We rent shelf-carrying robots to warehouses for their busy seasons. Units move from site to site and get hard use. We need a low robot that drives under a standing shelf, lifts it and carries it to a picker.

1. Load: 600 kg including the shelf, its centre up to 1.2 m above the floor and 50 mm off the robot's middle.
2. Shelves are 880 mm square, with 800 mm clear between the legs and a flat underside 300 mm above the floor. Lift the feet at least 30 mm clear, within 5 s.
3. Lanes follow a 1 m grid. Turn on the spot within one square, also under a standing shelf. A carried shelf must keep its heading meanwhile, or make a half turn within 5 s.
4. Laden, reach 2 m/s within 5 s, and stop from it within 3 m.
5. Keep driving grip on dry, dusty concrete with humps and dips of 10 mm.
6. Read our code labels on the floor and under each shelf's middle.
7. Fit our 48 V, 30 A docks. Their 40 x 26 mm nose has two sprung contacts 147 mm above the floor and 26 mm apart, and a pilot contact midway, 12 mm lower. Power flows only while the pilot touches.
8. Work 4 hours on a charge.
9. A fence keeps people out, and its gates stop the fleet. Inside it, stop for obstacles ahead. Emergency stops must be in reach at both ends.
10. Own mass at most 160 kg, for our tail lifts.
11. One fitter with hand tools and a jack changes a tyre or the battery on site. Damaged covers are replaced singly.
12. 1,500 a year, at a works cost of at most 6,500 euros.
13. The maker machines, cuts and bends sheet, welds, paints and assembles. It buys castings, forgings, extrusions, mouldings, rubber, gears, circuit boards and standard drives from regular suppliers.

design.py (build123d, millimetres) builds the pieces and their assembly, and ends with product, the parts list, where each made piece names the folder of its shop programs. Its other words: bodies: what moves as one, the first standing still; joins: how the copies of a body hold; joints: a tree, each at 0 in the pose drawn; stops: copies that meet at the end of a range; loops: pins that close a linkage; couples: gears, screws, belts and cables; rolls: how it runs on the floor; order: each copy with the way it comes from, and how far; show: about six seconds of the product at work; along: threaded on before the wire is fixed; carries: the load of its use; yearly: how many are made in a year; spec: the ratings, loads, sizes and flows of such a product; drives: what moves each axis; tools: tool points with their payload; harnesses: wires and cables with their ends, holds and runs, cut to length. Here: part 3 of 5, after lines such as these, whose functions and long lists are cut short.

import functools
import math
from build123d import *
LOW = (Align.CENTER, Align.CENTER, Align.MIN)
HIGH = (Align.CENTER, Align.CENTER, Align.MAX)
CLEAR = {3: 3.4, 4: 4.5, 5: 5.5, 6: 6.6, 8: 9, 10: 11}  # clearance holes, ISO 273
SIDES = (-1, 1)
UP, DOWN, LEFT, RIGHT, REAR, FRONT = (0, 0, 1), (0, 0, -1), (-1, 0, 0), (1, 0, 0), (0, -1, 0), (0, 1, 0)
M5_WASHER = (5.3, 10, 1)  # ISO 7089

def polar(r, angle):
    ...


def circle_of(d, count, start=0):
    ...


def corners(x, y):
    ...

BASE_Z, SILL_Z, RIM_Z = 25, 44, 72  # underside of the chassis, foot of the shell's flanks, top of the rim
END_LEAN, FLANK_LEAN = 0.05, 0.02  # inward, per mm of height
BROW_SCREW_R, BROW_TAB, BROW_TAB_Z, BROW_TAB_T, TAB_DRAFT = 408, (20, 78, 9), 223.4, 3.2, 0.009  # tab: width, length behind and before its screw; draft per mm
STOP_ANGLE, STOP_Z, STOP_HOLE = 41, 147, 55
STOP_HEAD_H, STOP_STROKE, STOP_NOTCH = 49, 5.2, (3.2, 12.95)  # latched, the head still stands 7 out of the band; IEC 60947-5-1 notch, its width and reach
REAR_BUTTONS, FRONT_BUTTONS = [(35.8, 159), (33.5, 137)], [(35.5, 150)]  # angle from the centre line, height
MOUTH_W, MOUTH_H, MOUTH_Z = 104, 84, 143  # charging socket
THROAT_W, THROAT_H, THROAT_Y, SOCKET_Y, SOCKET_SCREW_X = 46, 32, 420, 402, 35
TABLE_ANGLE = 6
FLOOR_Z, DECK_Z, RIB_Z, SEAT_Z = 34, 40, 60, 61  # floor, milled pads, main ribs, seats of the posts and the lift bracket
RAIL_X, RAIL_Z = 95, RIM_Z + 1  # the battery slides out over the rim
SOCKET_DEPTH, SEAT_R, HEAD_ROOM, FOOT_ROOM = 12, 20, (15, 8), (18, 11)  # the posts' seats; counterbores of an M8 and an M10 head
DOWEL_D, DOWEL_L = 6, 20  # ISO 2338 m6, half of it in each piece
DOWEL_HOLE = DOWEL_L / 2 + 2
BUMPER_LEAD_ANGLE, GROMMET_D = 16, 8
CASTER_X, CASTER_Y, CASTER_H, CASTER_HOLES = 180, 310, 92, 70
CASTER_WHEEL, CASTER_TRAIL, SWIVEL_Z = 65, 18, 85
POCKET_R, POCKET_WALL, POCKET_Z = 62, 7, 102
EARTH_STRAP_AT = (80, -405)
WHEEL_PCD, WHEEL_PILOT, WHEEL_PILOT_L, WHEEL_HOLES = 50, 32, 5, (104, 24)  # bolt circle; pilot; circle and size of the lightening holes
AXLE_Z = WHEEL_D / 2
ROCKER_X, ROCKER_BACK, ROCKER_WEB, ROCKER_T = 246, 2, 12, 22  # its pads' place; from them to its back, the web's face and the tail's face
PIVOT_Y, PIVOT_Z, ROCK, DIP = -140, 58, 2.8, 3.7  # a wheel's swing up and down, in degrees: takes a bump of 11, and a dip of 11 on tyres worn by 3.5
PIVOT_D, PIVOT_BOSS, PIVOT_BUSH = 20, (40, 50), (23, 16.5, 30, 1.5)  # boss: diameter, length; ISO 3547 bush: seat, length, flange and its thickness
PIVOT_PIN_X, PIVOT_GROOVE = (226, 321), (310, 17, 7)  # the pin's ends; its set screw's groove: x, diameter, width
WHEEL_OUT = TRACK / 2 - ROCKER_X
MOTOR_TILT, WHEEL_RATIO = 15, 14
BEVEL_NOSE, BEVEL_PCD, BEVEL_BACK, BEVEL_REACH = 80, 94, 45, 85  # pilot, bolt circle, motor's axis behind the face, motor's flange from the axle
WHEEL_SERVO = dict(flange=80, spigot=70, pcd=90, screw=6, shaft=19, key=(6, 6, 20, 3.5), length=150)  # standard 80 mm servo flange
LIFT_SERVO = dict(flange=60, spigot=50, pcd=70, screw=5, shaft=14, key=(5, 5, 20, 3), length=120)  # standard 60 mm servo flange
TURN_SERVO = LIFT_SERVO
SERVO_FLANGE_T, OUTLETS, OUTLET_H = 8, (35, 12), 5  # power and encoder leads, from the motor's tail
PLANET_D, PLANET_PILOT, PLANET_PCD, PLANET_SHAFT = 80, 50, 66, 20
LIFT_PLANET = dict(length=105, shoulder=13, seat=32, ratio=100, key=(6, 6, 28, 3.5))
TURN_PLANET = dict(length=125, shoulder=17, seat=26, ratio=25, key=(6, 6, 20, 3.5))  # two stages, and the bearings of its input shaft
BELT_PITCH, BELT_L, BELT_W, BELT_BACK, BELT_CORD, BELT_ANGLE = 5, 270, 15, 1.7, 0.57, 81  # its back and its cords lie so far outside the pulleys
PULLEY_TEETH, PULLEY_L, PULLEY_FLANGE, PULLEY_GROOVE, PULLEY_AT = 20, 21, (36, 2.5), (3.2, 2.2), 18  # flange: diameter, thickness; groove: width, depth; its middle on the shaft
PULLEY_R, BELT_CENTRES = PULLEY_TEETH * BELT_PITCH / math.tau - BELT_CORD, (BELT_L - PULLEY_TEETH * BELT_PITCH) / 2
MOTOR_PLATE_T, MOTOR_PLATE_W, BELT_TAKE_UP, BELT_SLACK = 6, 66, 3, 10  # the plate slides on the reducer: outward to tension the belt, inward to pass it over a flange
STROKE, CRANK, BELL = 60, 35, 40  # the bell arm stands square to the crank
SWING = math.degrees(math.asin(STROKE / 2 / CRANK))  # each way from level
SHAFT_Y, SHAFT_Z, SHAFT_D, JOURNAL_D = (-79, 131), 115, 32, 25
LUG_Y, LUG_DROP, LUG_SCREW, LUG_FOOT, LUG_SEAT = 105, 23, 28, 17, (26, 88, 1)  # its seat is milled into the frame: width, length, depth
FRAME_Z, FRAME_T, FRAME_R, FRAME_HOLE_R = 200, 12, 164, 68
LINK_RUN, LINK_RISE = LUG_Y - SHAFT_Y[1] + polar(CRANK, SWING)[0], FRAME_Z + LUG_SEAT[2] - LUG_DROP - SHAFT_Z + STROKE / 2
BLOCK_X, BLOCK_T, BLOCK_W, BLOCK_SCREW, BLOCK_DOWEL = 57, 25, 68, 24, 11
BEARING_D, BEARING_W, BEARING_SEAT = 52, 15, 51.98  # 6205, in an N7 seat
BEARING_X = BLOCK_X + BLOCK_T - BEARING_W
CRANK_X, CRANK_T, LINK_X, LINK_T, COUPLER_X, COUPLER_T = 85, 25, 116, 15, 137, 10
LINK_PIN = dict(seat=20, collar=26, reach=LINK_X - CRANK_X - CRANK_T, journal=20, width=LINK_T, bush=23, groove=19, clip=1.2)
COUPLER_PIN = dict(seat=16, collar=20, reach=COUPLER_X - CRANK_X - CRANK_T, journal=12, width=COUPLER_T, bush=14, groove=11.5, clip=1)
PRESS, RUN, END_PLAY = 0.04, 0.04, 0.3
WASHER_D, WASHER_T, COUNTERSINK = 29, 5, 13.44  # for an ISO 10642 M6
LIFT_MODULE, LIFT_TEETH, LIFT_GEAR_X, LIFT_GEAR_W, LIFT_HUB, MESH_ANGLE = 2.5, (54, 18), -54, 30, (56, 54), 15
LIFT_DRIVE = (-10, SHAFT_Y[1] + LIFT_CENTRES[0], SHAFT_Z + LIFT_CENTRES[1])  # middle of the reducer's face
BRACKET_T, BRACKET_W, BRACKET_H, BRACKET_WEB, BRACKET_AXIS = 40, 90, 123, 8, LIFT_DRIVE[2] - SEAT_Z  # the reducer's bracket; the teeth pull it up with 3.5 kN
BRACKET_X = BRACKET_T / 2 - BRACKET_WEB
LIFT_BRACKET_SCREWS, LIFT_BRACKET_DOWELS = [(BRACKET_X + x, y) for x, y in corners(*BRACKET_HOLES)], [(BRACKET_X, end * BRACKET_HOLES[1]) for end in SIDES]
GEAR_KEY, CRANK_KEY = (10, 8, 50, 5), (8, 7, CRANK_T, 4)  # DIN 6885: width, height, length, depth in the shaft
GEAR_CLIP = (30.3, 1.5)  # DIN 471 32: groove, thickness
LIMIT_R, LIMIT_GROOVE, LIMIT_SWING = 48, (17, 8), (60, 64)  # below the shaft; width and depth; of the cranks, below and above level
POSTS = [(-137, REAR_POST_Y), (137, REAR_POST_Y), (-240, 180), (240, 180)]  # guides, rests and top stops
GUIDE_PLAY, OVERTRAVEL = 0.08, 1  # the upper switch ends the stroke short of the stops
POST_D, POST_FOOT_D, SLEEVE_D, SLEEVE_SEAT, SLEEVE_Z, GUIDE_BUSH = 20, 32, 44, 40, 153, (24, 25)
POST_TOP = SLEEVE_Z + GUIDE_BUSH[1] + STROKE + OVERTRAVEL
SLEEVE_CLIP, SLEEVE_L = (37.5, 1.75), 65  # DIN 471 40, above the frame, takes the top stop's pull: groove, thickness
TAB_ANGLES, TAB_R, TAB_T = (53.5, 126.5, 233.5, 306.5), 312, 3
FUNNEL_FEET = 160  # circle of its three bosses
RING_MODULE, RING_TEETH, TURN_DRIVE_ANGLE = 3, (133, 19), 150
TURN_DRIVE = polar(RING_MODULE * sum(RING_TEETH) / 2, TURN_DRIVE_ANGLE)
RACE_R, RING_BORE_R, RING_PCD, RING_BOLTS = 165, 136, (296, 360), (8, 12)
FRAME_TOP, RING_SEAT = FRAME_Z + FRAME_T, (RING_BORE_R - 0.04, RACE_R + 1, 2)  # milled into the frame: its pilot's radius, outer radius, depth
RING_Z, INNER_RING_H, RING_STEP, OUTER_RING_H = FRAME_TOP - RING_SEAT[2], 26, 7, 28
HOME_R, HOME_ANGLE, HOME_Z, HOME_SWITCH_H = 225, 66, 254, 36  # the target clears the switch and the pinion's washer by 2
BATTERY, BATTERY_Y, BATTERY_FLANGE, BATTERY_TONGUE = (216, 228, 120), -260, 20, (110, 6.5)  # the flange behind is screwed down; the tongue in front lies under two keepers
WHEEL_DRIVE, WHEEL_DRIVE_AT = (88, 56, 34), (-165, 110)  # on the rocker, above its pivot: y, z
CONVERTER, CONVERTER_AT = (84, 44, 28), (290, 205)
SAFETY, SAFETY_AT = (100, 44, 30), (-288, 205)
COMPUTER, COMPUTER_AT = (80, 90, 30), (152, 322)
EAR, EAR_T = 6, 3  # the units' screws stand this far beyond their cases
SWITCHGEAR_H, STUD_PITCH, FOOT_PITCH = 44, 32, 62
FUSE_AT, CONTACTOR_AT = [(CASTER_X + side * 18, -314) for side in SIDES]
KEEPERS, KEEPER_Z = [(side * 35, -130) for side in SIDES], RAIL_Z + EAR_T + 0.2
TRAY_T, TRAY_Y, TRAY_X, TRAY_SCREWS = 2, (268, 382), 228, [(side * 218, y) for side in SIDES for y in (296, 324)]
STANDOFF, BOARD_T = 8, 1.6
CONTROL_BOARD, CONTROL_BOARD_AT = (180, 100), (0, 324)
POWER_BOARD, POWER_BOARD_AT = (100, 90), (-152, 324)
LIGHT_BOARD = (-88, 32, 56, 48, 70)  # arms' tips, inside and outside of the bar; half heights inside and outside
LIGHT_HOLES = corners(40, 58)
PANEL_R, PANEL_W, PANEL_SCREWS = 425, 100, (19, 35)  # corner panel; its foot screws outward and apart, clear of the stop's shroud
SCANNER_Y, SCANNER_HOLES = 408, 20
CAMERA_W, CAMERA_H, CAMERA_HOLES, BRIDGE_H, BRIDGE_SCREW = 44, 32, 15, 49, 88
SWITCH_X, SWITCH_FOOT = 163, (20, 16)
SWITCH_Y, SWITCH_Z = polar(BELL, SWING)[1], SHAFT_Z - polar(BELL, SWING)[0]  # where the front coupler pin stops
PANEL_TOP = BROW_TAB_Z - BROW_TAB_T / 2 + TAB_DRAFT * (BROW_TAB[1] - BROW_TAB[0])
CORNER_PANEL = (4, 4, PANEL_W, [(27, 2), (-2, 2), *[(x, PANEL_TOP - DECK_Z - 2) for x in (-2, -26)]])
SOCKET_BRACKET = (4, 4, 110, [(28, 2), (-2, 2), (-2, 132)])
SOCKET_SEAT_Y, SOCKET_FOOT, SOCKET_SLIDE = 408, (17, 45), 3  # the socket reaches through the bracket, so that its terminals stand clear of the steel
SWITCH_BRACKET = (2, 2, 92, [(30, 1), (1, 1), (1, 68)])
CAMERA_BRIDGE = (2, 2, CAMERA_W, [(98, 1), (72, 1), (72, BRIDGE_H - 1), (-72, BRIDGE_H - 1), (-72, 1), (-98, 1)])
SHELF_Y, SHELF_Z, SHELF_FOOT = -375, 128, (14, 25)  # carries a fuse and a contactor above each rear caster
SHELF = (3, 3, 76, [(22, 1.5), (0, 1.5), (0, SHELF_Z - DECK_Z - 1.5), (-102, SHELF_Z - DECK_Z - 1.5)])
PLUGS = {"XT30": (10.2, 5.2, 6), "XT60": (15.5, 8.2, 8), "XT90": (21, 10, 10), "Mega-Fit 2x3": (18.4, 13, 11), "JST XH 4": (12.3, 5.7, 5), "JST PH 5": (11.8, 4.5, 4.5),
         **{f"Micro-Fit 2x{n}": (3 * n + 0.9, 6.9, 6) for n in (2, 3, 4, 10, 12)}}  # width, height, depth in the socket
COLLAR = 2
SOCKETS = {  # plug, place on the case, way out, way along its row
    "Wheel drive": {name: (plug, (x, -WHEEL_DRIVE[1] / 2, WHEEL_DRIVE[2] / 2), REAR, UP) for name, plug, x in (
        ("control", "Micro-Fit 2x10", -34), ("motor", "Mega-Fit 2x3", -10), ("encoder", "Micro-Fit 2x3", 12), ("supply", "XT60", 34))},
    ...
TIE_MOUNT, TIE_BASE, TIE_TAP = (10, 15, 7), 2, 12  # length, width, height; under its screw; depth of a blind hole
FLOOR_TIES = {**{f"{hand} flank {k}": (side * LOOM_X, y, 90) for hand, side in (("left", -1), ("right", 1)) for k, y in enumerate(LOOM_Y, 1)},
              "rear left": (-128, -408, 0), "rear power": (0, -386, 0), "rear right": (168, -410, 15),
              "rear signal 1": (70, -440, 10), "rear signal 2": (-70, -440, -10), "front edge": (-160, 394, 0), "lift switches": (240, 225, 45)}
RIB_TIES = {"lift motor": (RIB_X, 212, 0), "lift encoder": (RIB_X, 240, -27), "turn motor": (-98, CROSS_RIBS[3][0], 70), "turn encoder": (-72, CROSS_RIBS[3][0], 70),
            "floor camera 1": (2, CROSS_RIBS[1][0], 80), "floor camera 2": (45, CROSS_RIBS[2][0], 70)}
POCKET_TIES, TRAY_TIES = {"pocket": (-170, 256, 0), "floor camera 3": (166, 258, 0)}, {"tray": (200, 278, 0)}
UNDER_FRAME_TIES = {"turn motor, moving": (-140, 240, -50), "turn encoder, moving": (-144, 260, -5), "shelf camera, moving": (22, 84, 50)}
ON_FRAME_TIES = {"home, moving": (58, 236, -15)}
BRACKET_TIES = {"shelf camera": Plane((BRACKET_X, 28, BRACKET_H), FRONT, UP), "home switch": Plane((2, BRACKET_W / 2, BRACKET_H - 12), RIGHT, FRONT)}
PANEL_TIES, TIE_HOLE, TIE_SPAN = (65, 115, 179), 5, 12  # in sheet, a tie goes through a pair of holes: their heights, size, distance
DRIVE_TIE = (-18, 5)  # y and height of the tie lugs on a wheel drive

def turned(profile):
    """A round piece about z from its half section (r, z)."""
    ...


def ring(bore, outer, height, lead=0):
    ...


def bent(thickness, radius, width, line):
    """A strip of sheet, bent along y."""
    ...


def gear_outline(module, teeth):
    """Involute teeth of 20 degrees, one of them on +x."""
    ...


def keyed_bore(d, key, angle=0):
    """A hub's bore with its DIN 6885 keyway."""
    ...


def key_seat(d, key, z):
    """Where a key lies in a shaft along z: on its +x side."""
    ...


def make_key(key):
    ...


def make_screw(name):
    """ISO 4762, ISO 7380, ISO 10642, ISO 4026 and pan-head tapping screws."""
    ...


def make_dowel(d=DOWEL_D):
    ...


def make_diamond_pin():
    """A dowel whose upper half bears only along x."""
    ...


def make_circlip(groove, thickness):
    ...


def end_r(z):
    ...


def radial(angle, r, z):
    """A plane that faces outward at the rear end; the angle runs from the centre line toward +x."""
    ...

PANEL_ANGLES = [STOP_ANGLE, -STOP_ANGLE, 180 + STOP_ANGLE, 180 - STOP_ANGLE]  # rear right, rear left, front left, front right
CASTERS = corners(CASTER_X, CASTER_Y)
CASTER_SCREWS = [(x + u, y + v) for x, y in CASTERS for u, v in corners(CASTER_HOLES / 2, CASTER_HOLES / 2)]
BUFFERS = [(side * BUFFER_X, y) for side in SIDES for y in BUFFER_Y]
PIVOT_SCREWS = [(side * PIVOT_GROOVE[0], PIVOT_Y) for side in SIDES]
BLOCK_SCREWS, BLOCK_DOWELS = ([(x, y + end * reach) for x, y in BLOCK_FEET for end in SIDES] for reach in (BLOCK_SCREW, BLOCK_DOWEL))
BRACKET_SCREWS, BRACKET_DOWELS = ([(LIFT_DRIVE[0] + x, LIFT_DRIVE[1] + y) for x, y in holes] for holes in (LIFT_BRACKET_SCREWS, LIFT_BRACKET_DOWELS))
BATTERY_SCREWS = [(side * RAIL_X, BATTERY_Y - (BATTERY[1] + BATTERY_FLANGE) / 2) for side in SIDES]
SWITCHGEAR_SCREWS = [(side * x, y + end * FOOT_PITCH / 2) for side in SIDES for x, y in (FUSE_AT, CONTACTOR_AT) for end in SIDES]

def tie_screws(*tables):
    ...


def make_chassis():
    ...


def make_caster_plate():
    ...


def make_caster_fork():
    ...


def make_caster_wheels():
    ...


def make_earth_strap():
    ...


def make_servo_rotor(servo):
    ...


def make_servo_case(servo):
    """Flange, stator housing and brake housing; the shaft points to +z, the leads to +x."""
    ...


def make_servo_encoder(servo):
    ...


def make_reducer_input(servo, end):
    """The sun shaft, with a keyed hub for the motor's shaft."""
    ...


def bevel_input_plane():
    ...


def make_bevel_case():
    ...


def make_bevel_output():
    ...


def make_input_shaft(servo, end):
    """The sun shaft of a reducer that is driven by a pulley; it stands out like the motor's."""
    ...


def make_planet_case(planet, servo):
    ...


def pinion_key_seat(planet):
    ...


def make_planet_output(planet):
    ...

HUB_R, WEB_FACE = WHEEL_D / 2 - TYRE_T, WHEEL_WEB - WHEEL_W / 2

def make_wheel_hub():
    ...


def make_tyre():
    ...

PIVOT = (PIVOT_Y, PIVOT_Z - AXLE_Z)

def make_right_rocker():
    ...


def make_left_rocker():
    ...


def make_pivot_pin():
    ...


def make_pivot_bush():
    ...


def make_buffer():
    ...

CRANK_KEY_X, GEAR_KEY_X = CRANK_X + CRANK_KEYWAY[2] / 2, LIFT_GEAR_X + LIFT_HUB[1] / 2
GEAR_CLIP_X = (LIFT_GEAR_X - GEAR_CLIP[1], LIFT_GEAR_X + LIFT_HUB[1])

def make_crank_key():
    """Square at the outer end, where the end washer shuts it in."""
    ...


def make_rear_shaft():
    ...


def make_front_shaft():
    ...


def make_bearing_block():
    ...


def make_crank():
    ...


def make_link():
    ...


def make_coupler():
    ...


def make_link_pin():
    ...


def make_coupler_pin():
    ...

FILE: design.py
def make_lug():
    with BuildPart() as lug:
        with BuildSketch() as outline:
            Circle(19)
            Rectangle(38, LUG_DROP, align=(Align.CENTER, Align.MIN))
            with Locations((0, LUG_DROP)):
                Rectangle(2 * LUG_SCREW + 20, LUG_FOOT, align=(Align.CENTER, Align.MAX))
            fillet([v for v in outline.vertices() if abs(v.Y - LUG_DROP + LUG_FOOT) < 0.1], 2)
            Circle(LINK_PIN["seat"] / 2, mode=Mode.SUBTRACT)
        extrude(amount=CRANK_T)
        with Locations([Plane((side * LUG_SCREW, LUG_DROP, CRANK_T / 2), z_dir=(0, 1, 0)) for side in SIDES]):
            Hole(CLEAR[8] / 2)
    return lug.part


def make_end_washer():
    with BuildPart() as washer:
        Cylinder(WASHER_D / 2, WASHER_T, align=LOW)
        with Locations((0, 0, WASHER_T)):
            CounterSinkHole(CLEAR[6] / 2, COUNTERSINK / 2, counter_sink_angle=90)
    return washer.part


def make_spacer():
    return ring(JOURNAL_D + 0.2, SHAFT_D, CRANK_X - BLOCK_X - BLOCK_T)


def spur_gear(module, teeth, width, bore, key, keyway=0, hub=None):
    with BuildPart() as gear:
        extrude(gear_outline(module, teeth), width, dir=(0, 0, 1))
        if hub:
            Cylinder(hub[0] / 2, hub[1], align=LOW)
        extrude(keyed_bore(bore, key, keyway), 2 * width, mode=Mode.SUBTRACT)
        Cone(bore / 2 + 0.5, bore / 2, 0.5, align=LOW, mode=Mode.SUBTRACT)
    return gear.part


LIMIT_ENDS = (-90 - LIMIT_SWING[0], -90 + LIMIT_SWING[1])  # from the gear's keyway


def make_lift_gear():
    width, depth = LIMIT_GROOVE
    with BuildPart() as gear:
        add(spur_gear(LIFT_MODULE, LIFT_TEETH[0], LIFT_GEAR_W, SHAFT_D, GEAR_KEY, hub=LIFT_HUB))
        with BuildSketch():
            with BuildLine():
                middle = CenterArc((0, 0), LIMIT_R, LIMIT_ENDS[0], sum(LIMIT_SWING))
            SlotArc(middle, width)
        extrude(amount=depth, dir=UP, mode=Mode.SUBTRACT)
    return gear.part


def make_lift_pinion():
    return spur_gear(LIFT_MODULE, LIFT_TEETH[1], LIFT_PLANET["seat"], PLANET_SHAFT, LIFT_PLANET["key"])


def make_turn_pinion():
    return spur_gear(RING_MODULE, RING_TEETH[1], TURN_PLANET["seat"], PLANET_SHAFT, TURN_PLANET["key"])


def make_lift_bracket():
    with BuildPart() as bracket:
        with Locations((BRACKET_X, 0)):
            Box(BRACKET_T, BRACKET_W, BRACKET_H, align=LOW)
        with Locations(Plane((0, 0, BRACKET_AXIS), x_dir=(0, 1, 0), z_dir=(1, 0, 0))):
            Cylinder(PLANET_D / 2 + 0.5, BRACKET_T, align=LOW, mode=Mode.SUBTRACT)
            CounterSinkHole(PLANET_PILOT / 2, PLANET_PILOT / 2 + 0.5, counter_sink_angle=90)
            with PolarLocations(PLANET_PCD / 2, 4, 45):
                Hole(CLEAR[6] / 2)
        with Locations(LIFT_BRACKET_SCREWS):
            Hole(4, 18)
        with Locations([Plane(at, z_dir=DOWN) for at in LIFT_BRACKET_DOWELS]):
            CounterSinkHole(DOWEL_D / 2, DOWEL_D / 2 + 0.5, DOWEL_HOLE, 90)
        with Locations(list(BRACKET_TIES.values())):
            Hole(2, TIE_TAP)
    return bracket.part

POST_PROFILE = [(0, 1 - SOCKET_DEPTH), (POST_D / 2 - 0.7, 1 - SOCKET_DEPTH), ((POST_D - RUN) / 2, 1.7 - SOCKET_DEPTH), ((POST_D - RUN) / 2, 0), (POST_FOOT_D / 2, 0), (POST_FOOT_D / 2, SLEEVE_Z - SEAT_Z),
                ((POST_D - GUIDE_PLAY) / 2, SLEEVE_Z - SEAT_Z), ((POST_D - GUIDE_PLAY) / 2, POST_TOP - SEAT_Z - 1.5), (POST_D / 2 - 1, POST_TOP - SEAT_Z), (0, POST_TOP - SEAT_Z)]
SLEEVE_GROOVE = FRAME_TOP - SLEEVE_Z
SLEEVE_OUTSIDE = [(SLEEVE_D / 2, 0), (SLEEVE_D / 2, FRAME_Z - SLEEVE_Z), ((SLEEVE_SEAT + PRESS) / 2, FRAME_Z - SLEEVE_Z), ((SLEEVE_SEAT + PRESS) / 2, SLEEVE_GROOVE - 1),
                  (SLEEVE_SEAT / 2 - 0.05, SLEEVE_GROOVE), (SLEEVE_SEAT / 2 - 0.05, SLEEVE_L - 0.5), (SLEEVE_SEAT / 2 - 0.5, SLEEVE_L)]
CAP_ROOM = WASHER_D / 2 + 1.5
SLEEVE_INSIDE = [(CAP_ROOM + 0.8, SLEEVE_L), (CAP_ROOM, SLEEVE_L - 2), (CAP_ROOM, GUIDE_BUSH[1]), (GUIDE_BUSH[0] / 2, GUIDE_BUSH[1]), (GUIDE_BUSH[0] / 2, 0.5), (GUIDE_BUSH[0] / 2 + 0.5, 0)]


def make_post():
    with BuildPart() as post:
        add(turned(POST_PROFILE))
        with Locations((0, 0, 1 - SOCKET_DEPTH)):
            Hole(5, 28)
        with Locations((0, 0, POST_TOP - SEAT_Z)):
            Hole(3, 16)
    return post.part


def make_sleeve():
    with BuildPart() as sleeve:
        add(turned(SLEEVE_OUTSIDE + SLEEVE_INSIDE))
        with Locations((0, 0, SLEEVE_GROOVE)):
            add(ring(SLEEVE_CLIP[0], SLEEVE_D, SLEEVE_CLIP[1] + 0.1), mode=Mode.SUBTRACT)
    return sleeve.part


LUGS = corners(CRANK_X + CRANK_T / 2, LUG_Y)
LUG_SCREWS = [(x, y + end * LUG_SCREW) for x, y in LUGS for end in SIDES]
TURN_DRIVE_SCREWS = [(TURN_DRIVE[0] + x, TURN_DRIVE[1] + y) for x, y in circle_of(PLANET_PCD, 4, 45 + BELT_ANGLE)]
HOME_PLACE = Rot(0, 0, HOME_ANGLE) * Pos(HOME_R, 0, FRAME_TOP)
HOME_SCREWS = [tuple((HOME_PLACE * Pos(0, side * 14)).position)[:2] for side in SIDES]
FRAME_TAPS = {8: LUG_SCREWS + circle_of(RING_PCD[0], RING_BOLTS[0], 22.5), 6: [polar(TAB_R, a) for a in TAB_ANGLES], 5: [(side * BRIDGE_SCREW, 0) for side in SIDES], 4: HOME_SCREWS + tie_screws(UNDER_FRAME_TIES, ON_FRAME_TIES)}
FRAME_HALF = [(85, -FRAME_R), (110, -205), (180, -272), (206, -252), (FRAME_R, -172), (148, -110), (FRAME_R, -50), (FRAME_R, 62), (240, 72), (246, 140), (273, 180), (249, 213), (190, 270), (134, 270), (110, 246), (46, 246), (46, FRAME_R)]


def make_lift_frame():
    with BuildPart() as frame:
        with BuildSketch() as outline:
            Polygon(*FRAME_HALF, *[(-x, y) for x, y in FRAME_HALF[::-1]], align=None)
            fillet(outline.vertices(), 10)
            for places, d in (([(0, 0)], 2 * FRAME_HOLE_R), (POSTS, SLEEVE_SEAT), ([TURN_DRIVE], PLANET_PILOT), (TURN_DRIVE_SCREWS, CLEAR[6]), (circle_of(FUNNEL_FEET, 3, 90), CLEAR[4]),
                              *[(places, d) for d, places in FRAME_TAPS.items()]):
                with Locations(places):
                    Circle(d / 2, mode=Mode.SUBTRACT)
        extrude(amount=FRAME_T)
        with Locations((0, 0, FRAME_T - RING_SEAT[2])):
            add(ring(2 * RING_SEAT[0], 2 * RING_SEAT[1], RING_SEAT[2]), mode=Mode.SUBTRACT)
        with BuildSketch():
            with Locations(LUGS):
                RectangleRounded(*LUG_SEAT[:2], 8)
        extrude(amount=LUG_SEAT[2], mode=Mode.SUBTRACT)
    return frame.part


MOTOR_PLATE_TAPS = [(BELT_CENTRES + x, y) for x, y in circle_of(TURN_SERVO["pcd"], 4, 45 - BELT_ANGLE)]


def make_motor_plate():
    """The reducer's axis is at the origin, the motor's on +x."""
    with BuildPart() as plate:
        with BuildSketch():
            with Locations((BELT_CENTRES, 0)):
                RectangleRounded(BELT_CENTRES + MOTOR_PLATE_W / 2 + BELT_TAKE_UP, MOTOR_PLATE_W, 6, align=(Align.MAX, Align.CENTER))
                RectangleRounded(TURN_SERVO["flange"] + 2, TURN_SERVO["flange"] + 2, 6, rotation=-BELT_ANGLE)
                Circle(TURN_SERVO["spigot"] / 2 + 0.1, mode=Mode.SUBTRACT)
            Circle(PULLEY_FLANGE[0] / 2 + 2, mode=Mode.SUBTRACT)
            with Locations([(x + (BELT_SLACK - BELT_TAKE_UP) / 2, y) for x, y in circle_of(TURN_SERVO["pcd"], 4, 45)]):
                SlotCenterToCenter(BELT_TAKE_UP + BELT_SLACK, CLEAR[5], mode=Mode.SUBTRACT)
            with Locations(MOTOR_PLATE_TAPS):
                Circle(TURN_SERVO["screw"] / 2, mode=Mode.SUBTRACT)
        extrude(amount=MOTOR_PLATE_T)
    return plate.part


PULLEY_SCREW = Plane((0, TURN_SERVO["shaft"] / 2, 0), z_dir=FRONT).location  # where the set screw's tip bears


def make_pulley():
    width, depth = PULLEY_GROOVE
    with BuildPart() as pulley:
        with BuildSketch():
            Circle(PULLEY_R)
            with PolarLocations(PULLEY_R, PULLEY_TEETH):
                SlotOverall(2 * depth, width, mode=Mode.SUBTRACT)
        extrude(amount=PULLEY_L / 2, both=True)
        with Locations([(0, 0, end * (PULLEY_L - PULLEY_FLANGE[1]) / 2) for end in SIDES]):
            Cylinder(PULLEY_FLANGE[0] / 2, PULLEY_FLANGE[1])
        extrude(keyed_bore(TURN_SERVO["shaft"], TURN_SERVO["key"]), PULLEY_L, both=True, mode=Mode.SUBTRACT)
        with Locations(Plane.XZ):
            Cylinder(2, PULLEY_R, align=HIGH, mode=Mode.SUBTRACT)
    return pulley.part


def make_belt():
    with BuildPart() as belt:
        with BuildSketch():
            with Locations((BELT_CENTRES / 2, 0)):
                SlotCenterToCenter(BELT_CENTRES, 2 * (PULLEY_R + BELT_BACK))
                SlotCenterToCenter(BELT_CENTRES, 2 * PULLEY_R, mode=Mode.SUBTRACT)
        extrude(amount=BELT_W / 2, both=True)
    return belt.part


def make_inner_ring():
    with BuildPart() as race:
        add(turned([(RING_BORE_R, 0.5), (RING_BORE_R + 0.5, 0), (RACE_R - 0.5, 0), (RACE_R - 0.5, 9), (RACE_R + 4, 12), (RACE_R + 4, 17), (RACE_R - 0.5, 20), (RACE_R - 0.5, INNER_RING_H), (RING_BORE_R, INNER_RING_H)]))
        with PolarLocations(RING_PCD[0] / 2, RING_BOLTS[0], 22.5):
            Hole(CLEAR[8] / 2)
    return race.part


RING_TAPS = circle_of(RING_PCD[1], RING_BOLTS[1], 15 + TABLE_ANGLE - TURN_DRIVE_ANGLE)


def make_outer_ring():
    with BuildPart() as race:
        extrude(Pos(0, 0, RING_STEP) * gear_outline(RING_MODULE, RING_TEETH[0]), OUTER_RING_H, dir=(0, 0, 1))
        add(turned([(0, 0), (RACE_R + 0.5, 0), (RACE_R + 0.5, 9.55), (RACE_R + 4.1, 11.95), (RACE_R + 4.1, 17.05), (RACE_R + 0.5, 19.45), (RACE_R + 0.5, 40), (0, 40)]), mode=Mode.SUBTRACT)
        with Locations([(*at, RING_STEP + OUTER_RING_H) for at in RING_TAPS]):
            Hole(4, 18)
    return race.part


# ======== Brackets

def upright(z):
    """The +x face of a bent bracket's upright, at a height above the floor."""
    return Plane((0, 0, z - DECK_Z), x_dir=(0, 1, 0), z_dir=(1, 0, 0))


def bent_panel():
    with BuildPart() as panel:
        add(bent(*CORNER_PANEL))
        with Locations([(PANEL_SCREWS[0], side * PANEL_SCREWS[1]) for side in SIDES]):
            Hole(CLEAR[5] / 2)
        with BuildSketch(upright(STOP_Z)):
            Circle(22.3 / 2)  # standard 22 mm control hole
            Rectangle(*STOP_NOTCH, align=(Align.CENTER, Align.MIN))
            with Locations([(0, z - STOP_Z + end * TIE_SPAN / 2) for z in PANEL_TIES for end in SIDES]):
                Circle(TIE_HOLE / 2)
            with Locations(LIGHT_HOLES):
                Circle(2.1)
            with GridLocations(PANEL_W, 0, 2, 1):
                RectangleRounded(PANEL_W - 46, 84, 8)  # waist, for the buttons and the light's plug
        extrude(amount=-4, mode=Mode.SUBTRACT)
    return panel.part


PANEL_TAP = (BROW_SCREW_R - PANEL_R, 0, PANEL_TOP - DECK_Z)


def make_corner_panel():
    with BuildPart() as panel:
        add(bent_panel())
        with Locations(PANEL_TAP):
            Hole(2.5)
    return panel.part


def make_socket_bracket():
    with BuildPart() as bracket:
        add(bent(*SOCKET_BRACKET))
        with BuildSketch():  # slots, by which the socket is set to the band
            with Locations([(SOCKET_FOOT[0], side * SOCKET_FOOT[1]) for side in SIDES]):
                SlotCenterToCenter(SOCKET_SLIDE, CLEAR[5])
        extrude(amount=SOCKET_BRACKET[0], mode=Mode.SUBTRACT)
        with BuildSketch(upright(MOUTH_Z)):
            RectangleRounded(54, 40, 4)
            with GridLocations(2 * SOCKET_SCREW_X, 0, 2, 1):
                Circle(CLEAR[4] / 2)
        extrude(amount=-4, mode=Mode.SUBTRACT)
    return bracket.part


def make_switch_bracket():
    with BuildPart() as bracket:
        add(bent(*SWITCH_BRACKET))
        with Locations([(SWITCH_FOOT[0], side * SWITCH_FOOT[1]) for side in SIDES]):
            Hole(CLEAR[5] / 2)
        with Locations(upright(SWITCH_Z)):
            with GridLocations(2 * SWITCH_Y, 0, 2, 1):
                Hole(4.15)
    return bracket.part


def make_camera_bridge():
    with BuildPart() as bridge:
        add(bent(*CAMERA_BRIDGE))
        with GridLocations(2 * BRIDGE_SCREW, 0, 2, 1):
            Hole(CLEAR[5] / 2)
        with Locations(corners(CAMERA_HOLES, CAMERA_HOLES)):
            Hole(CLEAR[4] / 2)
    return bridge.part


SHELF_TAPS = [(SHELF_Y - y, x - CASTER_X) for x, y in SWITCHGEAR_SCREWS[4:]]


def bent_shelf():
    with BuildPart() as shelf:
        add(bent(*SHELF))
        with Locations([(SHELF_FOOT[0], side * SHELF_FOOT[1]) for side in SIDES]):
            Hole(CLEAR[5] / 2)
    return shelf.part


def make_switchgear_shelf():
    with BuildPart() as shelf:
        add(bent_shelf())
        with Locations(SHELF_TAPS):
            Hole(2)
    return shelf.part


def board_holes(size):
    return corners(size[0] / 2 - 5, size[1] / 2 - 5) + ([(0, end * (size[1] / 2 - 5)) for end in SIDES] if size[0] > 150 else [])


TRAY_STANDOFFS = [(at[0] + x, at[1] + y) for size, at in ((CONTROL_BOARD, CONTROL_BOARD_AT), (POWER_BOARD, POWER_BOARD_AT)) for x, y in board_holes(size)]
COMPUTER_SCREWS = [(COMPUTER_AT[0] + x, COMPUTER_AT[1] + y) for x, y in corners(20, 36)]
SCANNER_SCREWS = [(x, SCANNER_Y + y) for x, y in corners(SCANNER_HOLES, SCANNER_HOLES)]


def make_tray():
    with BuildPart() as tray:
        with BuildSketch() as outline:
            half = [(TRAY_X, TRAY_Y[0]), (TRAY_X, TRAY_Y[1] - 40), (TRAY_X - 35, TRAY_Y[1]), (30, TRAY_Y[1]), (30, SCANNER_Y + 28)]
            Polygon(*half, *[(-x, y) for x, y in half[::-1]], align=None)
            fillet(outline.vertices(), 5)
            for places, d in ((TRAY_SCREWS, CLEAR[5]), (TRAY_STANDOFFS + COMPUTER_SCREWS, 4.2), (SCANNER_SCREWS + tie_screws(TRAY_TIES), CLEAR[4])):
                with Locations(places):
                    Circle(d / 2, mode=Mode.SUBTRACT)
        extrude(amount=TRAY_T)
    return tray.part


def make_busbar():
    with BuildPart() as bar:
        with BuildSketch():
            SlotCenterToCenter(CONTACTOR_AT[0] - FUSE_AT[0], 16)
            with GridLocations(CONTACTOR_AT[0] - FUSE_AT[0], 0, 2, 1):
                Circle(CLEAR[6] / 2, mode=Mode.SUBTRACT)
        extrude(amount=2)
    return bar.part


# ======== Boards

def plain_board(size):
    with BuildPart() as board:
        with BuildSketch():
            RectangleRounded(*size, 3)
            with Locations(board_holes(size)):
                Circle(1.6, mode=Mode.SUBTRACT)
        extrude(amount=BOARD_T)
    return board.part


def make_control_board():
    return plain_board(CONTROL_BOARD)


def make_power_board():
    return plain_board(POWER_BOARD)


def make_light_board():
    tips, inside, outside, low, high = LIGHT_BOARD
    with BuildPart() as board:
        with BuildSketch() as outline:
            Polygon((tips, -high), (outside, -high), (outside, high), (tips, high), (tips, low), (inside, low), (inside, -low), (tips, -low), align=None)
            fillet(outline.vertices(), 3)
            with Locations(LIGHT_HOLES):
                Circle(1.6, mode=Mode.SUBTRACT)
        extrude(amount=BOARD_T)
    return board.part


# ======== Bought electrical units

def with_sockets(case, unit):
    with BuildPart() as body:
        add(case)
        for plug, at, out, row in SOCKETS[unit].values():
            w, h, depth = PLUGS[plug]
            with Locations(Plane(at, x_dir=row, z_dir=out).offset(COLLAR)):
                Box(w + 2.4, h + 2.4, COLLAR, align=HIGH)
                Box(w + 0.4, h + 0.4, depth + 0.2, align=HIGH, mode=Mode.SUBTRACT)
                if plug.startswith("XT"):
                    with GridLocations(w / 2, 0, 2, 1):
                        Cylinder(0.22 * h, depth + 0.2, align=HIGH)
    return body.part


def make_battery():
    width, length, height = BATTERY
    with BuildPart() as pack:
        Box(*BATTERY, align=LOW)
        fillet(pack.edges().filter_by(Axis.Z) + pack.edges().group_by(Axis.Z)[-1], 8)
        with BuildSketch():
            with Locations((0, -length / 2)):
                RectangleRounded(width - 4, 2 * BATTERY_FLANGE, 5)
            with Locations((0, length / 2)):
                RectangleRounded(BATTERY_TONGUE[0], 2 * BATTERY_TONGUE[1], 3)
            with Locations([(x, y - BATTERY_Y) for x, y in BATTERY_SCREWS]):
                Circle(CLEAR[6] / 2, mode=Mode.SUBTRACT)
        extrude(amount=EAR_T)
        chamfer(pack.edges().filter_by(Axis.X).group_by(Axis.Y)[-1].sort_by(Axis.Z)[-1], 1)
        with Locations([(side * 72, 0, height) for side in SIDES]):
            Box(26, 100, 28, mode=Mode.SUBTRACT)  # grips
        with Locations((0, -length / 2, height - 22)):
            Box(90, 28, 18, mode=Mode.SUBTRACT)
    return with_sockets(pack.part, "Battery")


def make_eared_unit(name, size):
    """A drive, converter, controller or resistor: a finned case on a base plate."""
    with BuildPart() as unit:
        Box(*size, align=LOW)
        with Locations((0, 0, size[2])):
            with GridLocations(8, 0, int(size[0] / 16), 1):
                Box(4, size[1] - 16, 6, mode=Mode.SUBTRACT)
        with BuildSketch():
            RectangleRounded(size[0] + 2 * EAR + 10, 30, 4)
            with GridLocations(size[0] + 2 * EAR, 0, 2, 1):
                Circle(CLEAR[4] / 2, mode=Mode.SUBTRACT)
        extrude(amount=EAR_T)
    return with_sockets(unit.part, name)


def make_wheel_drive():
    with BuildPart() as unit:
        add(make_eared_unit("Wheel drive", WHEEL_DRIVE))
        with Locations([(SOCKETS["Wheel drive"][name][1][0], DRIVE_TIE[0], WHEEL_DRIVE[2]) for name in ("control", "supply")]):  # tie lugs
            Box(7, 10, DRIVE_TIE[1], align=LOW)
            Box(7, 6, 2.5, align=LOW, mode=Mode.SUBTRACT)
    return unit.part


def make_computer():
    with BuildPart() as unit:
        Box(COMPUTER[0], COMPUTER[1] - 30, COMPUTER[2], align=LOW)
        fillet(unit.edges().filter_by(Axis.Z), 3)
        with BuildSketch():
            RectangleRounded(COMPUTER[0] - 20, COMPUTER[1] - 6, 4)
            with Locations([(x - COMPUTER_AT[0], y - COMPUTER_AT[1]) for x, y in COMPUTER_SCREWS]):
                Circle(CLEAR[3] / 2, mode=Mode.SUBTRACT)
        extrude(amount=BOARD_T)
    return with_sockets(unit.part, "Computer")


def make_switchgear(width):
    """A contactor or fuse block with two M6 studs."""
    with BuildPart() as unit:
        Box(width, STUD_PITCH + 18, SWITCHGEAR_H - 3, align=LOW)
        fillet(unit.edges().filter_by(Axis.Z), 0.3 * width)
        with BuildSketch():
            SlotCenterToCenter(FOOT_PITCH, 12, rotation=90)
            with GridLocations(0, FOOT_PITCH, 1, 2):
                Circle(CLEAR[4] / 2, mode=Mode.SUBTRACT)
        extrude(amount=EAR_T)
        with GridLocations(0, STUD_PITCH, 1, 2):
            Cylinder(7, SWITCHGEAR_H, align=LOW)
            Cylinder(3, SWITCHGEAR_H + 11, align=LOW)
    return unit.part


def make_scanner():
    with BuildPart() as scanner:
        Box(50, 50, 42, align=LOW)
        fillet(scanner.edges().filter_by(Axis.Z), 3)
        add(turned([(0, 42), (16, 42), (16, 51.5), (22, 51.5), (22, 56), (20, 57), (20, 67), (22, 68), (22, 72.5), (0, 72.5)]))
        with Locations(corners(SCANNER_HOLES, SCANNER_HOLES)):
            Hole(2, 8)
    return scanner.part


def make_camera():
    with BuildPart() as camera:
        Box(CAMERA_W, CAMERA_W, CAMERA_H, align=LOW)
        fillet(camera.edges().filter_by(Axis.Z), 3)
        add(turned([(0, CAMERA_H), (9, CAMERA_H), (9, CAMERA_H + 10), (7, CAMERA_H + 10), (5, CAMERA_H + 8), (0, CAMERA_H + 8)]))
        with Locations(corners(CAMERA_HOLES, CAMERA_HOLES)):
            Hole(2, 8)
    return with_sockets(camera.part, "Camera")


def make_stop_body():
    with BuildPart() as body:
        add(turned([(0, -13), (11, -13), (11, 0), (14.75, 0), (14.75, 10), (13.75, 11), (9.2, 11), (9.2, 5), (0, 5)]))
        add(turned([(14, 0), (18, 0), (STOP_HOLE / 2, 14), (STOP_HOLE / 2 + 1.5, 31), (STOP_HOLE / 2, 31), (STOP_HOLE / 2 - 1.5, 14.5), (17, 1.5), (14, 1.5)]))  # shroud
        Box(STOP_NOTCH[0] - 0.4, STOP_NOTCH[1] - 0.3, 3, align=(Align.CENTER, Align.MIN, Align.MAX))  # nib against turning
    return body.part


def make_stop_head():
    with BuildPart() as head:
        with Locations((0, 0, STOP_HEAD_H)):
            Cylinder(20, 19, align=HIGH)
            fillet(head.edges().sort_by(Axis.Z)[-1], 2)
            Cylinder(9.1, STOP_HEAD_H - 5 - STOP_STROKE, align=HIGH)
    return head.part


def make_stop_contacts():
    with BuildPart() as contacts:
        with Locations((0, 0, -13)):
            Box(29.5, 29.5, 6, align=HIGH)
            with GridLocations(10, 0, 2, 1):
                Box(9.7, 38, 34, align=HIGH)
    return contacts.part


def make_button_body():
    return with_sockets(turned([(0, -28), (8.5, -28), (8.5, -16), (9.5, -16), (9.5, 0), (11, 0), (11, 1), (10, 2), (7.3, 2), (7.3, 0), (8.3, 0), (8.3, -1), (0, -1)]), "Button")


def make_button_cap():
    return turned([(0, -1), (8.25, -1), (8.25, 0), (7.25, 0), (7.25, 2), (6.9, 2.3), (0, 2.3)])


def make_lift_switch():
    return turned([(0, -22), (4, -22), (4, 10), (3.5, 10.5), (0, 10.5)])


def make_home_switch():
    with BuildPart() as switch:
        Box(18, 18, HOME_SWITCH_H, align=LOW)
        with BuildSketch():
            SlotCenterToCenter(28, 12, rotation=90)
            with GridLocations(0, 28, 1, 2):
                Circle(CLEAR[4] / 2, mode=Mode.SUBTRACT)
        extrude(amount=EAR_T)
    return switch.part


def make_antenna():
    return turned([(0, 0), (5, 0), (5, 14), (4, 16), (3, 78), (2, 80), (0, 80)])


def make_grommet():
    return turned([(2.5, -0.5), (GROMMET_D / 2 + 0.1, -0.5), (GROMMET_D / 2 + 0.1, -8.6), (5.5, -8.6), (5.5, -10), (2.5, -10)])


def make_tie_mount():
    with BuildPart() as mount:
        Box(*TIE_MOUNT, align=LOW)
        with Locations((0, 0, TIE_BASE)):
            Box(TIE_MOUNT[0], 8.5, TIE_MOUNT[2], align=LOW, mode=Mode.SUBTRACT)
            Box(5.5, TIE_MOUNT[1], 3.5, align=LOW, mode=Mode.SUBTRACT)
        Hole(CLEAR[4] / 2)
    return mount.part


# ======== Where the copies stand. Pairs run left, right; rear comes before front.

FLIP = Rot(180, 0, 0)
ENDS = [Rot(0, 0, 0), Rot(0, 0, 180)]


def spots(points, z=0, frames=(Location(),), turn=Location()):
    return [frame * Pos(x, y, z) * turn for frame in frames for x, y in points]


def then(frames, *moves):
    return [frame * move for frame in frames for move in moves]


def across(x, y, z, side=1):
    """A frame whose z runs across the robot, toward that side; its y is up."""
    return Plane((x, y, z), x_dir=(0, side, 0), z_dir=(side, 0, 0)).location


def both_ends(frames, x, at=(0, 0)):
    """On a cross shaft's two ends, facing outward."""
    return then(frames, Pos(*at, -x) * FLIP, Pos(*at, x))


def motor_screws(frames, servo):
    return spots(circle_of(servo["pcd"], 4, 45), -SERVO_FLANGE_T, frames, FLIP)


ROCKERS = [across(side * ROCKER_X, 0, AXLE_Z, side) for side in SIDES]
PIVOTS = then(ROCKERS[:1], Pos(-PIVOT[0], PIVOT[1])) + then(ROCKERS[1:], Pos(PIVOT))
BEVELS = [frame * Rot(0, 0, 90 + side * (90 - MOTOR_TILT)) for frame, side in zip(ROCKERS, SIDES)]
WHEEL_MOTORS = then(BEVELS, bevel_input_plane().location)
WHEELS = then(ROCKERS, Pos(0, 0, WHEEL_OUT))
SHAFTS = [across(0, y, SHAFT_Z) * Rot(0, 0, SWING) for y in SHAFT_Y]
BLOCKS = [across(side * BLOCK_X, y, SHAFT_Z, side) for y in SHAFT_Y for side in SIDES]
DOWELS = spots(BLOCK_DOWELS, DECK_Z - DOWEL_L / 2) + spots(BRACKET_DOWELS, SEAT_Z - DOWEL_L / 2)
CRANK_PINS = [across(0, y - polar(CRANK, SWING)[0], SHAFT_Z - STROKE / 2) for y in SHAFT_Y]
LUG_PINS = then(CRANK_PINS, Pos(LINK_RUN, LINK_RISE))
COUPLER_PINS = [across(0, y + SWITCH_Y, SWITCH_Z) for y in SHAFT_Y]
LIFT_REDUCER = across(*LIFT_DRIVE) * FLIP
LIFT_OUTPUT = across(*LIFT_DRIVE) * Rot(0, 0, 180 + MESH_ANGLE + (180 - (SWING - MESH_ANGLE) * LIFT_TEETH[0]) / LIFT_TEETH[1]) * FLIP
LIFT_MOTOR = LIFT_REDUCER * Pos(0, 0, -LIFT_PLANET["length"]) * Rot(0, 0, 90)
TURN_REDUCER, TURN_OUTPUT = (Pos(*TURN_DRIVE, FRAME_Z) * Rot(0, 0, angle) for angle in (BELT_ANGLE, TURN_DRIVE_ANGLE))
TURN_INPUT = TURN_REDUCER * Pos(0, 0, -TURN_PLANET["length"])
TURN_MOTOR = TURN_INPUT * Pos(BELT_CENTRES, 0) * Rot(0, 0, 90 - BELT_ANGLE) * FLIP
PULLEYS = then([TURN_INPUT * FLIP, TURN_MOTOR], Pos(0, 0, PULLEY_AT))
PLATE_SCREWS = spots(circle_of(TURN_SERVO["pcd"], 4, 45), -MOTOR_PLATE_T, [TURN_INPUT], FLIP)
OUTPUTS = [(LIFT_OUTPUT, LIFT_PLANET), (TURN_OUTPUT, TURN_PLANET)]
END_WASHERS = both_ends(SHAFTS, CRANK_X + CRANK_T) + [frame * Pos(0, 0, planet["shoulder"] + planet["seat"]) for frame, planet in OUTPUTS] + spots(POSTS, POST_TOP) + spots(KEEPERS, KEEPER_Z)
TABLE = Rot(0, 0, TABLE_ANGLE)
TABS = [Rot(0, 0, angle) * Pos(TAB_R, 0, FRAME_TOP) for angle in TAB_ANGLES]
BRIDGES = [Pos(0, 0, DECK_Z), Pos(0, 0, FRAME_Z) * Rot(0, 180, 0)]
CAMERAS = then(BRIDGES, Pos(0, 0, BRIDGE_H - CAMERA_BRIDGE[0]) * FLIP)
PANELS = [radial(angle, PANEL_R, STOP_Z).location for angle in PANEL_ANGLES]
LIGHT_BOARDS = [panel * Pos(0, 0, STANDOFF) * Rot(0, 0, 180 * (k % 2)) for k, panel in enumerate(PANELS)]
BUTTONS = [radial(end + angle, end_r(z), z).location * Rot(-math.degrees(END_LEAN), 0, 0) for end, buttons in ((0, REAR_BUTTONS), (180, FRONT_BUTTONS)) for angle, z in buttons]
SOCKET = radial(0, SOCKET_Y, MOUTH_Z).location
LIFT_SWITCHES = [across(SWITCH_X, SHAFT_Y[1] + end * SWITCH_Y, SWITCH_Z, -1) for end in SIDES]
FUSES, CONTACTORS = ([(side * x, y) for side in SIDES] for x, y in (FUSE_AT, CONTACTOR_AT))
STUD_Z, TRAY_Z = SHELF_Z + SWITCHGEAR_H, POCKET_Z + TRAY_T
BOARD_Z = TRAY_Z + STANDOFF
WHEEL_DRIVES = [across(side * (ROCKER_X + ROCKER_T), *WHEEL_DRIVE_AT, side) * Rot(0, 0, 180) for side in SIDES]
CONVERTER_PLACE, SAFETY_PLACE = (Pos(*at, DECK_Z) * Rot(0, 0, 90) for at in (CONVERTER_AT, SAFETY_AT))
BATTERY_PLACE = Pos(0, BATTERY_Y, RAIL_Z)
MOUNTS = {  # what each tie mount stands on; the bundle runs along its x
    **{name: (host, Plane((x, y, z), polar(1, heading), up)) for ties, host, z, up in (
        (FLOOR_TIES, "Chassis-1", FLOOR_Z, UP), (RIB_TIES, "Chassis-1", RIB_Z, UP), (POCKET_TIES, "Chassis-1", POCKET_Z, UP), (TRAY_TIES, "Tray-1", TRAY_Z, UP),
        (UNDER_FRAME_TIES, "Lift frame-1", FRAME_Z, DOWN), (ON_FRAME_TIES, "Lift frame-1", FRAME_TOP, UP)) for name, (x, y, heading) in ties.items()},
    **{name: ("Lift bracket-1", Plane(Pos(*LIFT_DRIVE[:2], SEAT_Z) * plane.location)) for name, plane in BRACKET_TIES.items()},
}


def placed(piece, places):
    return [place * piece for place in places]


if __name__ == "__main__":
    assembly = Compound(children=[
        # Chassis
        *placed(make_chassis(), [Pos()]),  # Chassis
        *placed(make_caster_plate(), spots(CASTERS)),  # Caster plate
        *placed(make_caster_fork(), spots(CASTERS)),  # Caster fork
        *placed(make_caster_wheels(), [across(x, y - CASTER_TRAIL, CASTER_WHEEL / 2) for x, y in CASTERS]),  # Caster wheels
        *placed(make_screw("ISO7380 M8x16"), spots(CASTER_SCREWS, SWIVEL_Z, turn=FLIP)),  # Caster screw
        *placed(make_earth_strap(), spots([EARTH_STRAP_AT], BASE_Z, turn=Rot(0, 0, 90))),  # Earth strap
        *placed(make_screw("ISO7380 M5x12"), spots([EARTH_STRAP_AT], BASE_Z - 2, turn=FLIP)),  # Earth strap screw

        # Drive units
        *placed(make_left_rocker(), ROCKERS[:1]),  # Left rocker
        *placed(make_right_rocker(), ROCKERS[1:]),  # Right rocker
        *placed(make_pivot_bush(), then(PIVOTS, FLIP, Pos(0, 0, PIVOT_BOSS[1]))),  # Pivot bush
        *placed(make_bevel_case(), BEVELS),  # Wheel reducer
        *placed(make_bevel_output(), ROCKERS),  # Wheel reducer output
        *placed(make_reducer_input(WHEEL_SERVO, BEVEL_REACH - 20.5), WHEEL_MOTORS),  # Wheel reducer input
        *placed(make_servo_case(WHEEL_SERVO), WHEEL_MOTORS),  # Wheel motor
        *placed(make_servo_encoder(WHEEL_SERVO), WHEEL_MOTORS),  # Wheel encoder
        *placed(make_servo_rotor(WHEEL_SERVO), WHEEL_MOTORS),  # Wheel rotor
        *placed(make_screw("ISO4762 M6x20"), motor_screws(WHEEL_MOTORS, WHEEL_SERVO)),  # Wheel motor screw
        *placed(make_screw("ISO10642 M6x25"), spots(circle_of(BEVEL_PCD, 6), ROCKER_WEB, ROCKERS)),  # Wheel reducer screw
        *placed(make_wheel_hub(), WHEELS),  # Wheel hub
        *placed(make_tyre(), WHEELS),  # Tyre
        *placed(make_screw("ISO4762 M8x25"), spots(circle_of(WHEEL_PCD, 6), WEB_FACE, WHEELS)),  # Wheel screw
        *placed(make_pivot_pin(), then(PIVOTS, Pos(0, 0, PIVOT_PIN_X[0] - ROCKER_X))),  # Pivot pin
        *placed(make_screw("ISO4026 M6x12"), spots(PIVOT_SCREWS, PIVOT_Z + PIVOT_GROOVE[1] / 2 + 12)),  # Pivot screw
        *placed(make_buffer(), spots(BUFFERS, DECK_Z)),  # Buffer
        # Lift
        *placed(make_rear_shaft(), SHAFTS[:1]),  # Rear shaft
        *placed(make_front_shaft(), SHAFTS[1:]),  # Front shaft
        *placed(make_bearing_block(), BLOCKS),  # Bearing block
        *placed(ring(33.7, BEARING_D, BEARING_W, 0.5), both_ends(SHAFTS, BEARING_X)),  # Bearing outer
        *placed(ring(JOURNAL_D, 33.6, BEARING_W), both_ends(SHAFTS, BEARING_X)),  # Bearing inner
        *placed(make_screw("ISO4762 M8x25"), spots(BLOCK_SCREWS, BASE_Z + HEAD_ROOM[1], turn=FLIP)),  # Block screw
        *placed(make_screw("ISO4762 M10x20"), spots([(0, -LIMIT_R)], frames=BLOCKS[2:3], turn=FLIP)),  # Limit screw
        *placed(make_dowel(), DOWELS[::2]),  # Dowel
        *placed(make_diamond_pin(), DOWELS[1::2]),  # Diamond pin
        *placed(make_spacer(), both_ends(SHAFTS, BLOCK_X + BLOCK_T)),  # Spacer
        *placed(make_crank(), then(SHAFTS, Pos(0, 0, -CRANK_X - CRANK_T), Pos(0, 0, CRANK_X))),  # Crank
        *placed(make_crank_key(), then(SHAFTS, *[key_seat(JOURNAL_D, CRANK_KEY, side * CRANK_KEY_X) * Rot(0, 0, 90 - 90 * side) for side in SIDES])),  # Crank key
        *placed(make_link(), then(then(CRANK_PINS, Rot(0, 0, math.degrees(math.atan2(LINK_RISE, LINK_RUN)))), Pos(0, 0, -LINK_X - LINK_T), Pos(0, 0, LINK_X))),  # Link
        *placed(make_link_pin(), both_ends(CRANK_PINS + LUG_PINS, CRANK_X + CRANK_T)),  # Link pin
        *placed(ring(LINK_PIN["journal"], LINK_PIN["bush"], LINK_T, 0.4), both_ends(CRANK_PINS + LUG_PINS, LINK_X)),  # Link bush
        *placed(make_circlip(LINK_PIN["groove"], LINK_PIN["clip"]), both_ends(CRANK_PINS + LUG_PINS, LINK_X + LINK_T + END_PLAY)),  # Link clip
        *placed(make_coupler(), then(COUPLER_PINS[:1], Pos(0, 0, -COUPLER_X - COUPLER_T), Pos(0, 0, COUPLER_X))),  # Coupler
        *placed(make_coupler_pin(), both_ends(COUPLER_PINS, CRANK_X + CRANK_T)),  # Coupler pin
        *placed(ring(COUPLER_PIN["journal"], COUPLER_PIN["bush"], COUPLER_T, 0.3), both_ends(COUPLER_PINS, COUPLER_X)),  # Coupler bush
        *placed(make_circlip(COUPLER_PIN["groove"], COUPLER_PIN["clip"]), both_ends(COUPLER_PINS, COUPLER_X + COUPLER_T + END_PLAY)),  # Coupler clip
        *placed(make_lug(), then(LUG_PINS, Pos(0, 0, -CRANK_X - CRANK_T), Pos(0, 0, CRANK_X))),  # Lug
        *placed(make_screw("ISO4762 M8x25"), spots(LUG_SCREWS, FRAME_Z + LUG_SEAT[2] - LUG_FOOT, turn=FLIP)),  # Lug screw
        *placed(make_lift_gear(), then(SHAFTS[1:], Pos(0, 0, LIFT_GEAR_X))),  # Lift gear
        *placed(make_key(GEAR_KEY), then(SHAFTS[1:], key_seat(SHAFT_D, GEAR_KEY, GEAR_KEY_X))),  # Gear key
        *placed(make_circlip(*GEAR_CLIP), then(SHAFTS[1:], *[Pos(0, 0, x) for x in GEAR_CLIP_X])),  # Gear clip
        *placed(make_lift_pinion(), [LIFT_OUTPUT * Pos(0, 0, LIFT_PLANET["shoulder"])]),  # Lift pinion
        *placed(make_key(LIFT_PLANET["key"]), [LIFT_OUTPUT * pinion_key_seat(LIFT_PLANET)]),  # Lift pinion key
        *placed(make_key(TURN_PLANET["key"]), [TURN_OUTPUT * pinion_key_seat(TURN_PLANET)]),  # Turn pinion key
        *placed(make_end_washer(), END_WASHERS),  # End washer
        *placed(make_screw("ISO10642 M6x16"), then(END_WASHERS, Pos(0, 0, WASHER_T))),  # End screw
        *placed(make_lift_bracket(), [Pos(*LIFT_DRIVE[:2], SEAT_Z)]),  # Lift bracket
        *placed(make_screw("ISO4762 M8x40"), spots(BRACKET_SCREWS, BASE_Z + HEAD_ROOM[1], turn=FLIP)),  # Bracket screw
        *placed(make_planet_case(LIFT_PLANET, LIFT_SERVO), [LIFT_REDUCER]),  # Lift reducer
        *placed(make_planet_output(LIFT_PLANET), [LIFT_OUTPUT]),  # Lift reducer output
        *placed(make_reducer_input(LIFT_SERVO, 39.5), [LIFT_MOTOR]),  # Lift reducer input
        *placed(make_screw("ISO7380 M6x20"), spots(circle_of(PLANET_PCD, 4, 45), BRACKET_WEB, [LIFT_REDUCER])),  # Lift reducer screw
        *placed(make_servo_case(LIFT_SERVO), [LIFT_MOTOR]),  # Lift motor
        *placed(make_servo_encoder(LIFT_SERVO), [LIFT_MOTOR]),  # Lift encoder
        *placed(make_servo_rotor(LIFT_SERVO), [LIFT_MOTOR]),  # Lift rotor
        *placed(make_screw("ISO4762 M5x20"), motor_screws([LIFT_MOTOR], LIFT_SERVO)),  # Lift motor screw
        *placed(make_lift_frame(), [Pos(0, 0, FRAME_Z)]),  # Lift frame
        *placed(make_post(), spots(POSTS, SEAT_Z)),  # Post
        *placed(make_screw("ISO4762 M10x35"), spots(POSTS, BASE_Z + FOOT_ROOM[1], turn=FLIP)),  # Foot screw
        *placed(make_sleeve(), spots(POSTS, SLEEVE_Z)),  # Sleeve
        *placed(make_circlip(*SLEEVE_CLIP), [Pos(x, y, FRAME_TOP) * Rot(0, 0, 180 * (y > 0)) for x, y in POSTS]),  # Sleeve clip
        *placed(ring(POST_D, *GUIDE_BUSH, 0.4), spots(POSTS, SLEEVE_Z)),  # Guide bush
        # Turntable
        *placed(make_inner_ring(), [Pos(0, 0, RING_Z)]),  # Inner ring
        *placed(make_outer_ring(), [Pos(0, 0, RING_Z) * Rot(0, 0, TURN_DRIVE_ANGLE)]),  # Outer ring
        *placed(make_screw("ISO4762 M8x35"), spots(circle_of(RING_PCD[0], RING_BOLTS[0], 22.5), RING_Z + INNER_RING_H)),  # Ring screw
        *placed(make_turn_pinion(), [TURN_OUTPUT * Pos(0, 0, TURN_PLANET["shoulder"])]),  # Turn pinion
        *placed(make_planet_case(TURN_PLANET, TURN_SERVO), [TURN_REDUCER]),  # Turn reducer
        *placed(make_planet_output(TURN_PLANET), [TURN_OUTPUT]),  # Turn reducer output
        *placed(make_input_shaft(TURN_SERVO, 39.5), [TURN_INPUT]),  # Turn reducer input
        *placed(make_screw("ISO7380 M6x25"), spots(circle_of(PLANET_PCD, 4, 45), FRAME_T, [TURN_REDUCER])),  # Turn reducer screw
        *placed(make_servo_case(TURN_SERVO), [TURN_MOTOR]),  # Turn motor
        *placed(make_servo_encoder(TURN_SERVO), [TURN_MOTOR]),  # Turn encoder
        *placed(make_servo_rotor(TURN_SERVO), [TURN_MOTOR]),  # Turn rotor
        *placed(make_screw("ISO4762 M5x16"), motor_screws([TURN_MOTOR], TURN_SERVO)),  # Turn motor screw
        *placed(make_motor_plate(), [TURN_INPUT * Pos(0, 0, -MOTOR_PLATE_T)]),  # Motor plate
        *placed(ring(*M5_WASHER), PLATE_SCREWS),  # Plate washer
        *placed(make_screw("ISO7380 M5x16"), then(PLATE_SCREWS, Pos(0, 0, M5_WASHER[2]))),  # Plate screw
        *placed(make_pulley(), PULLEYS),  # Pulley
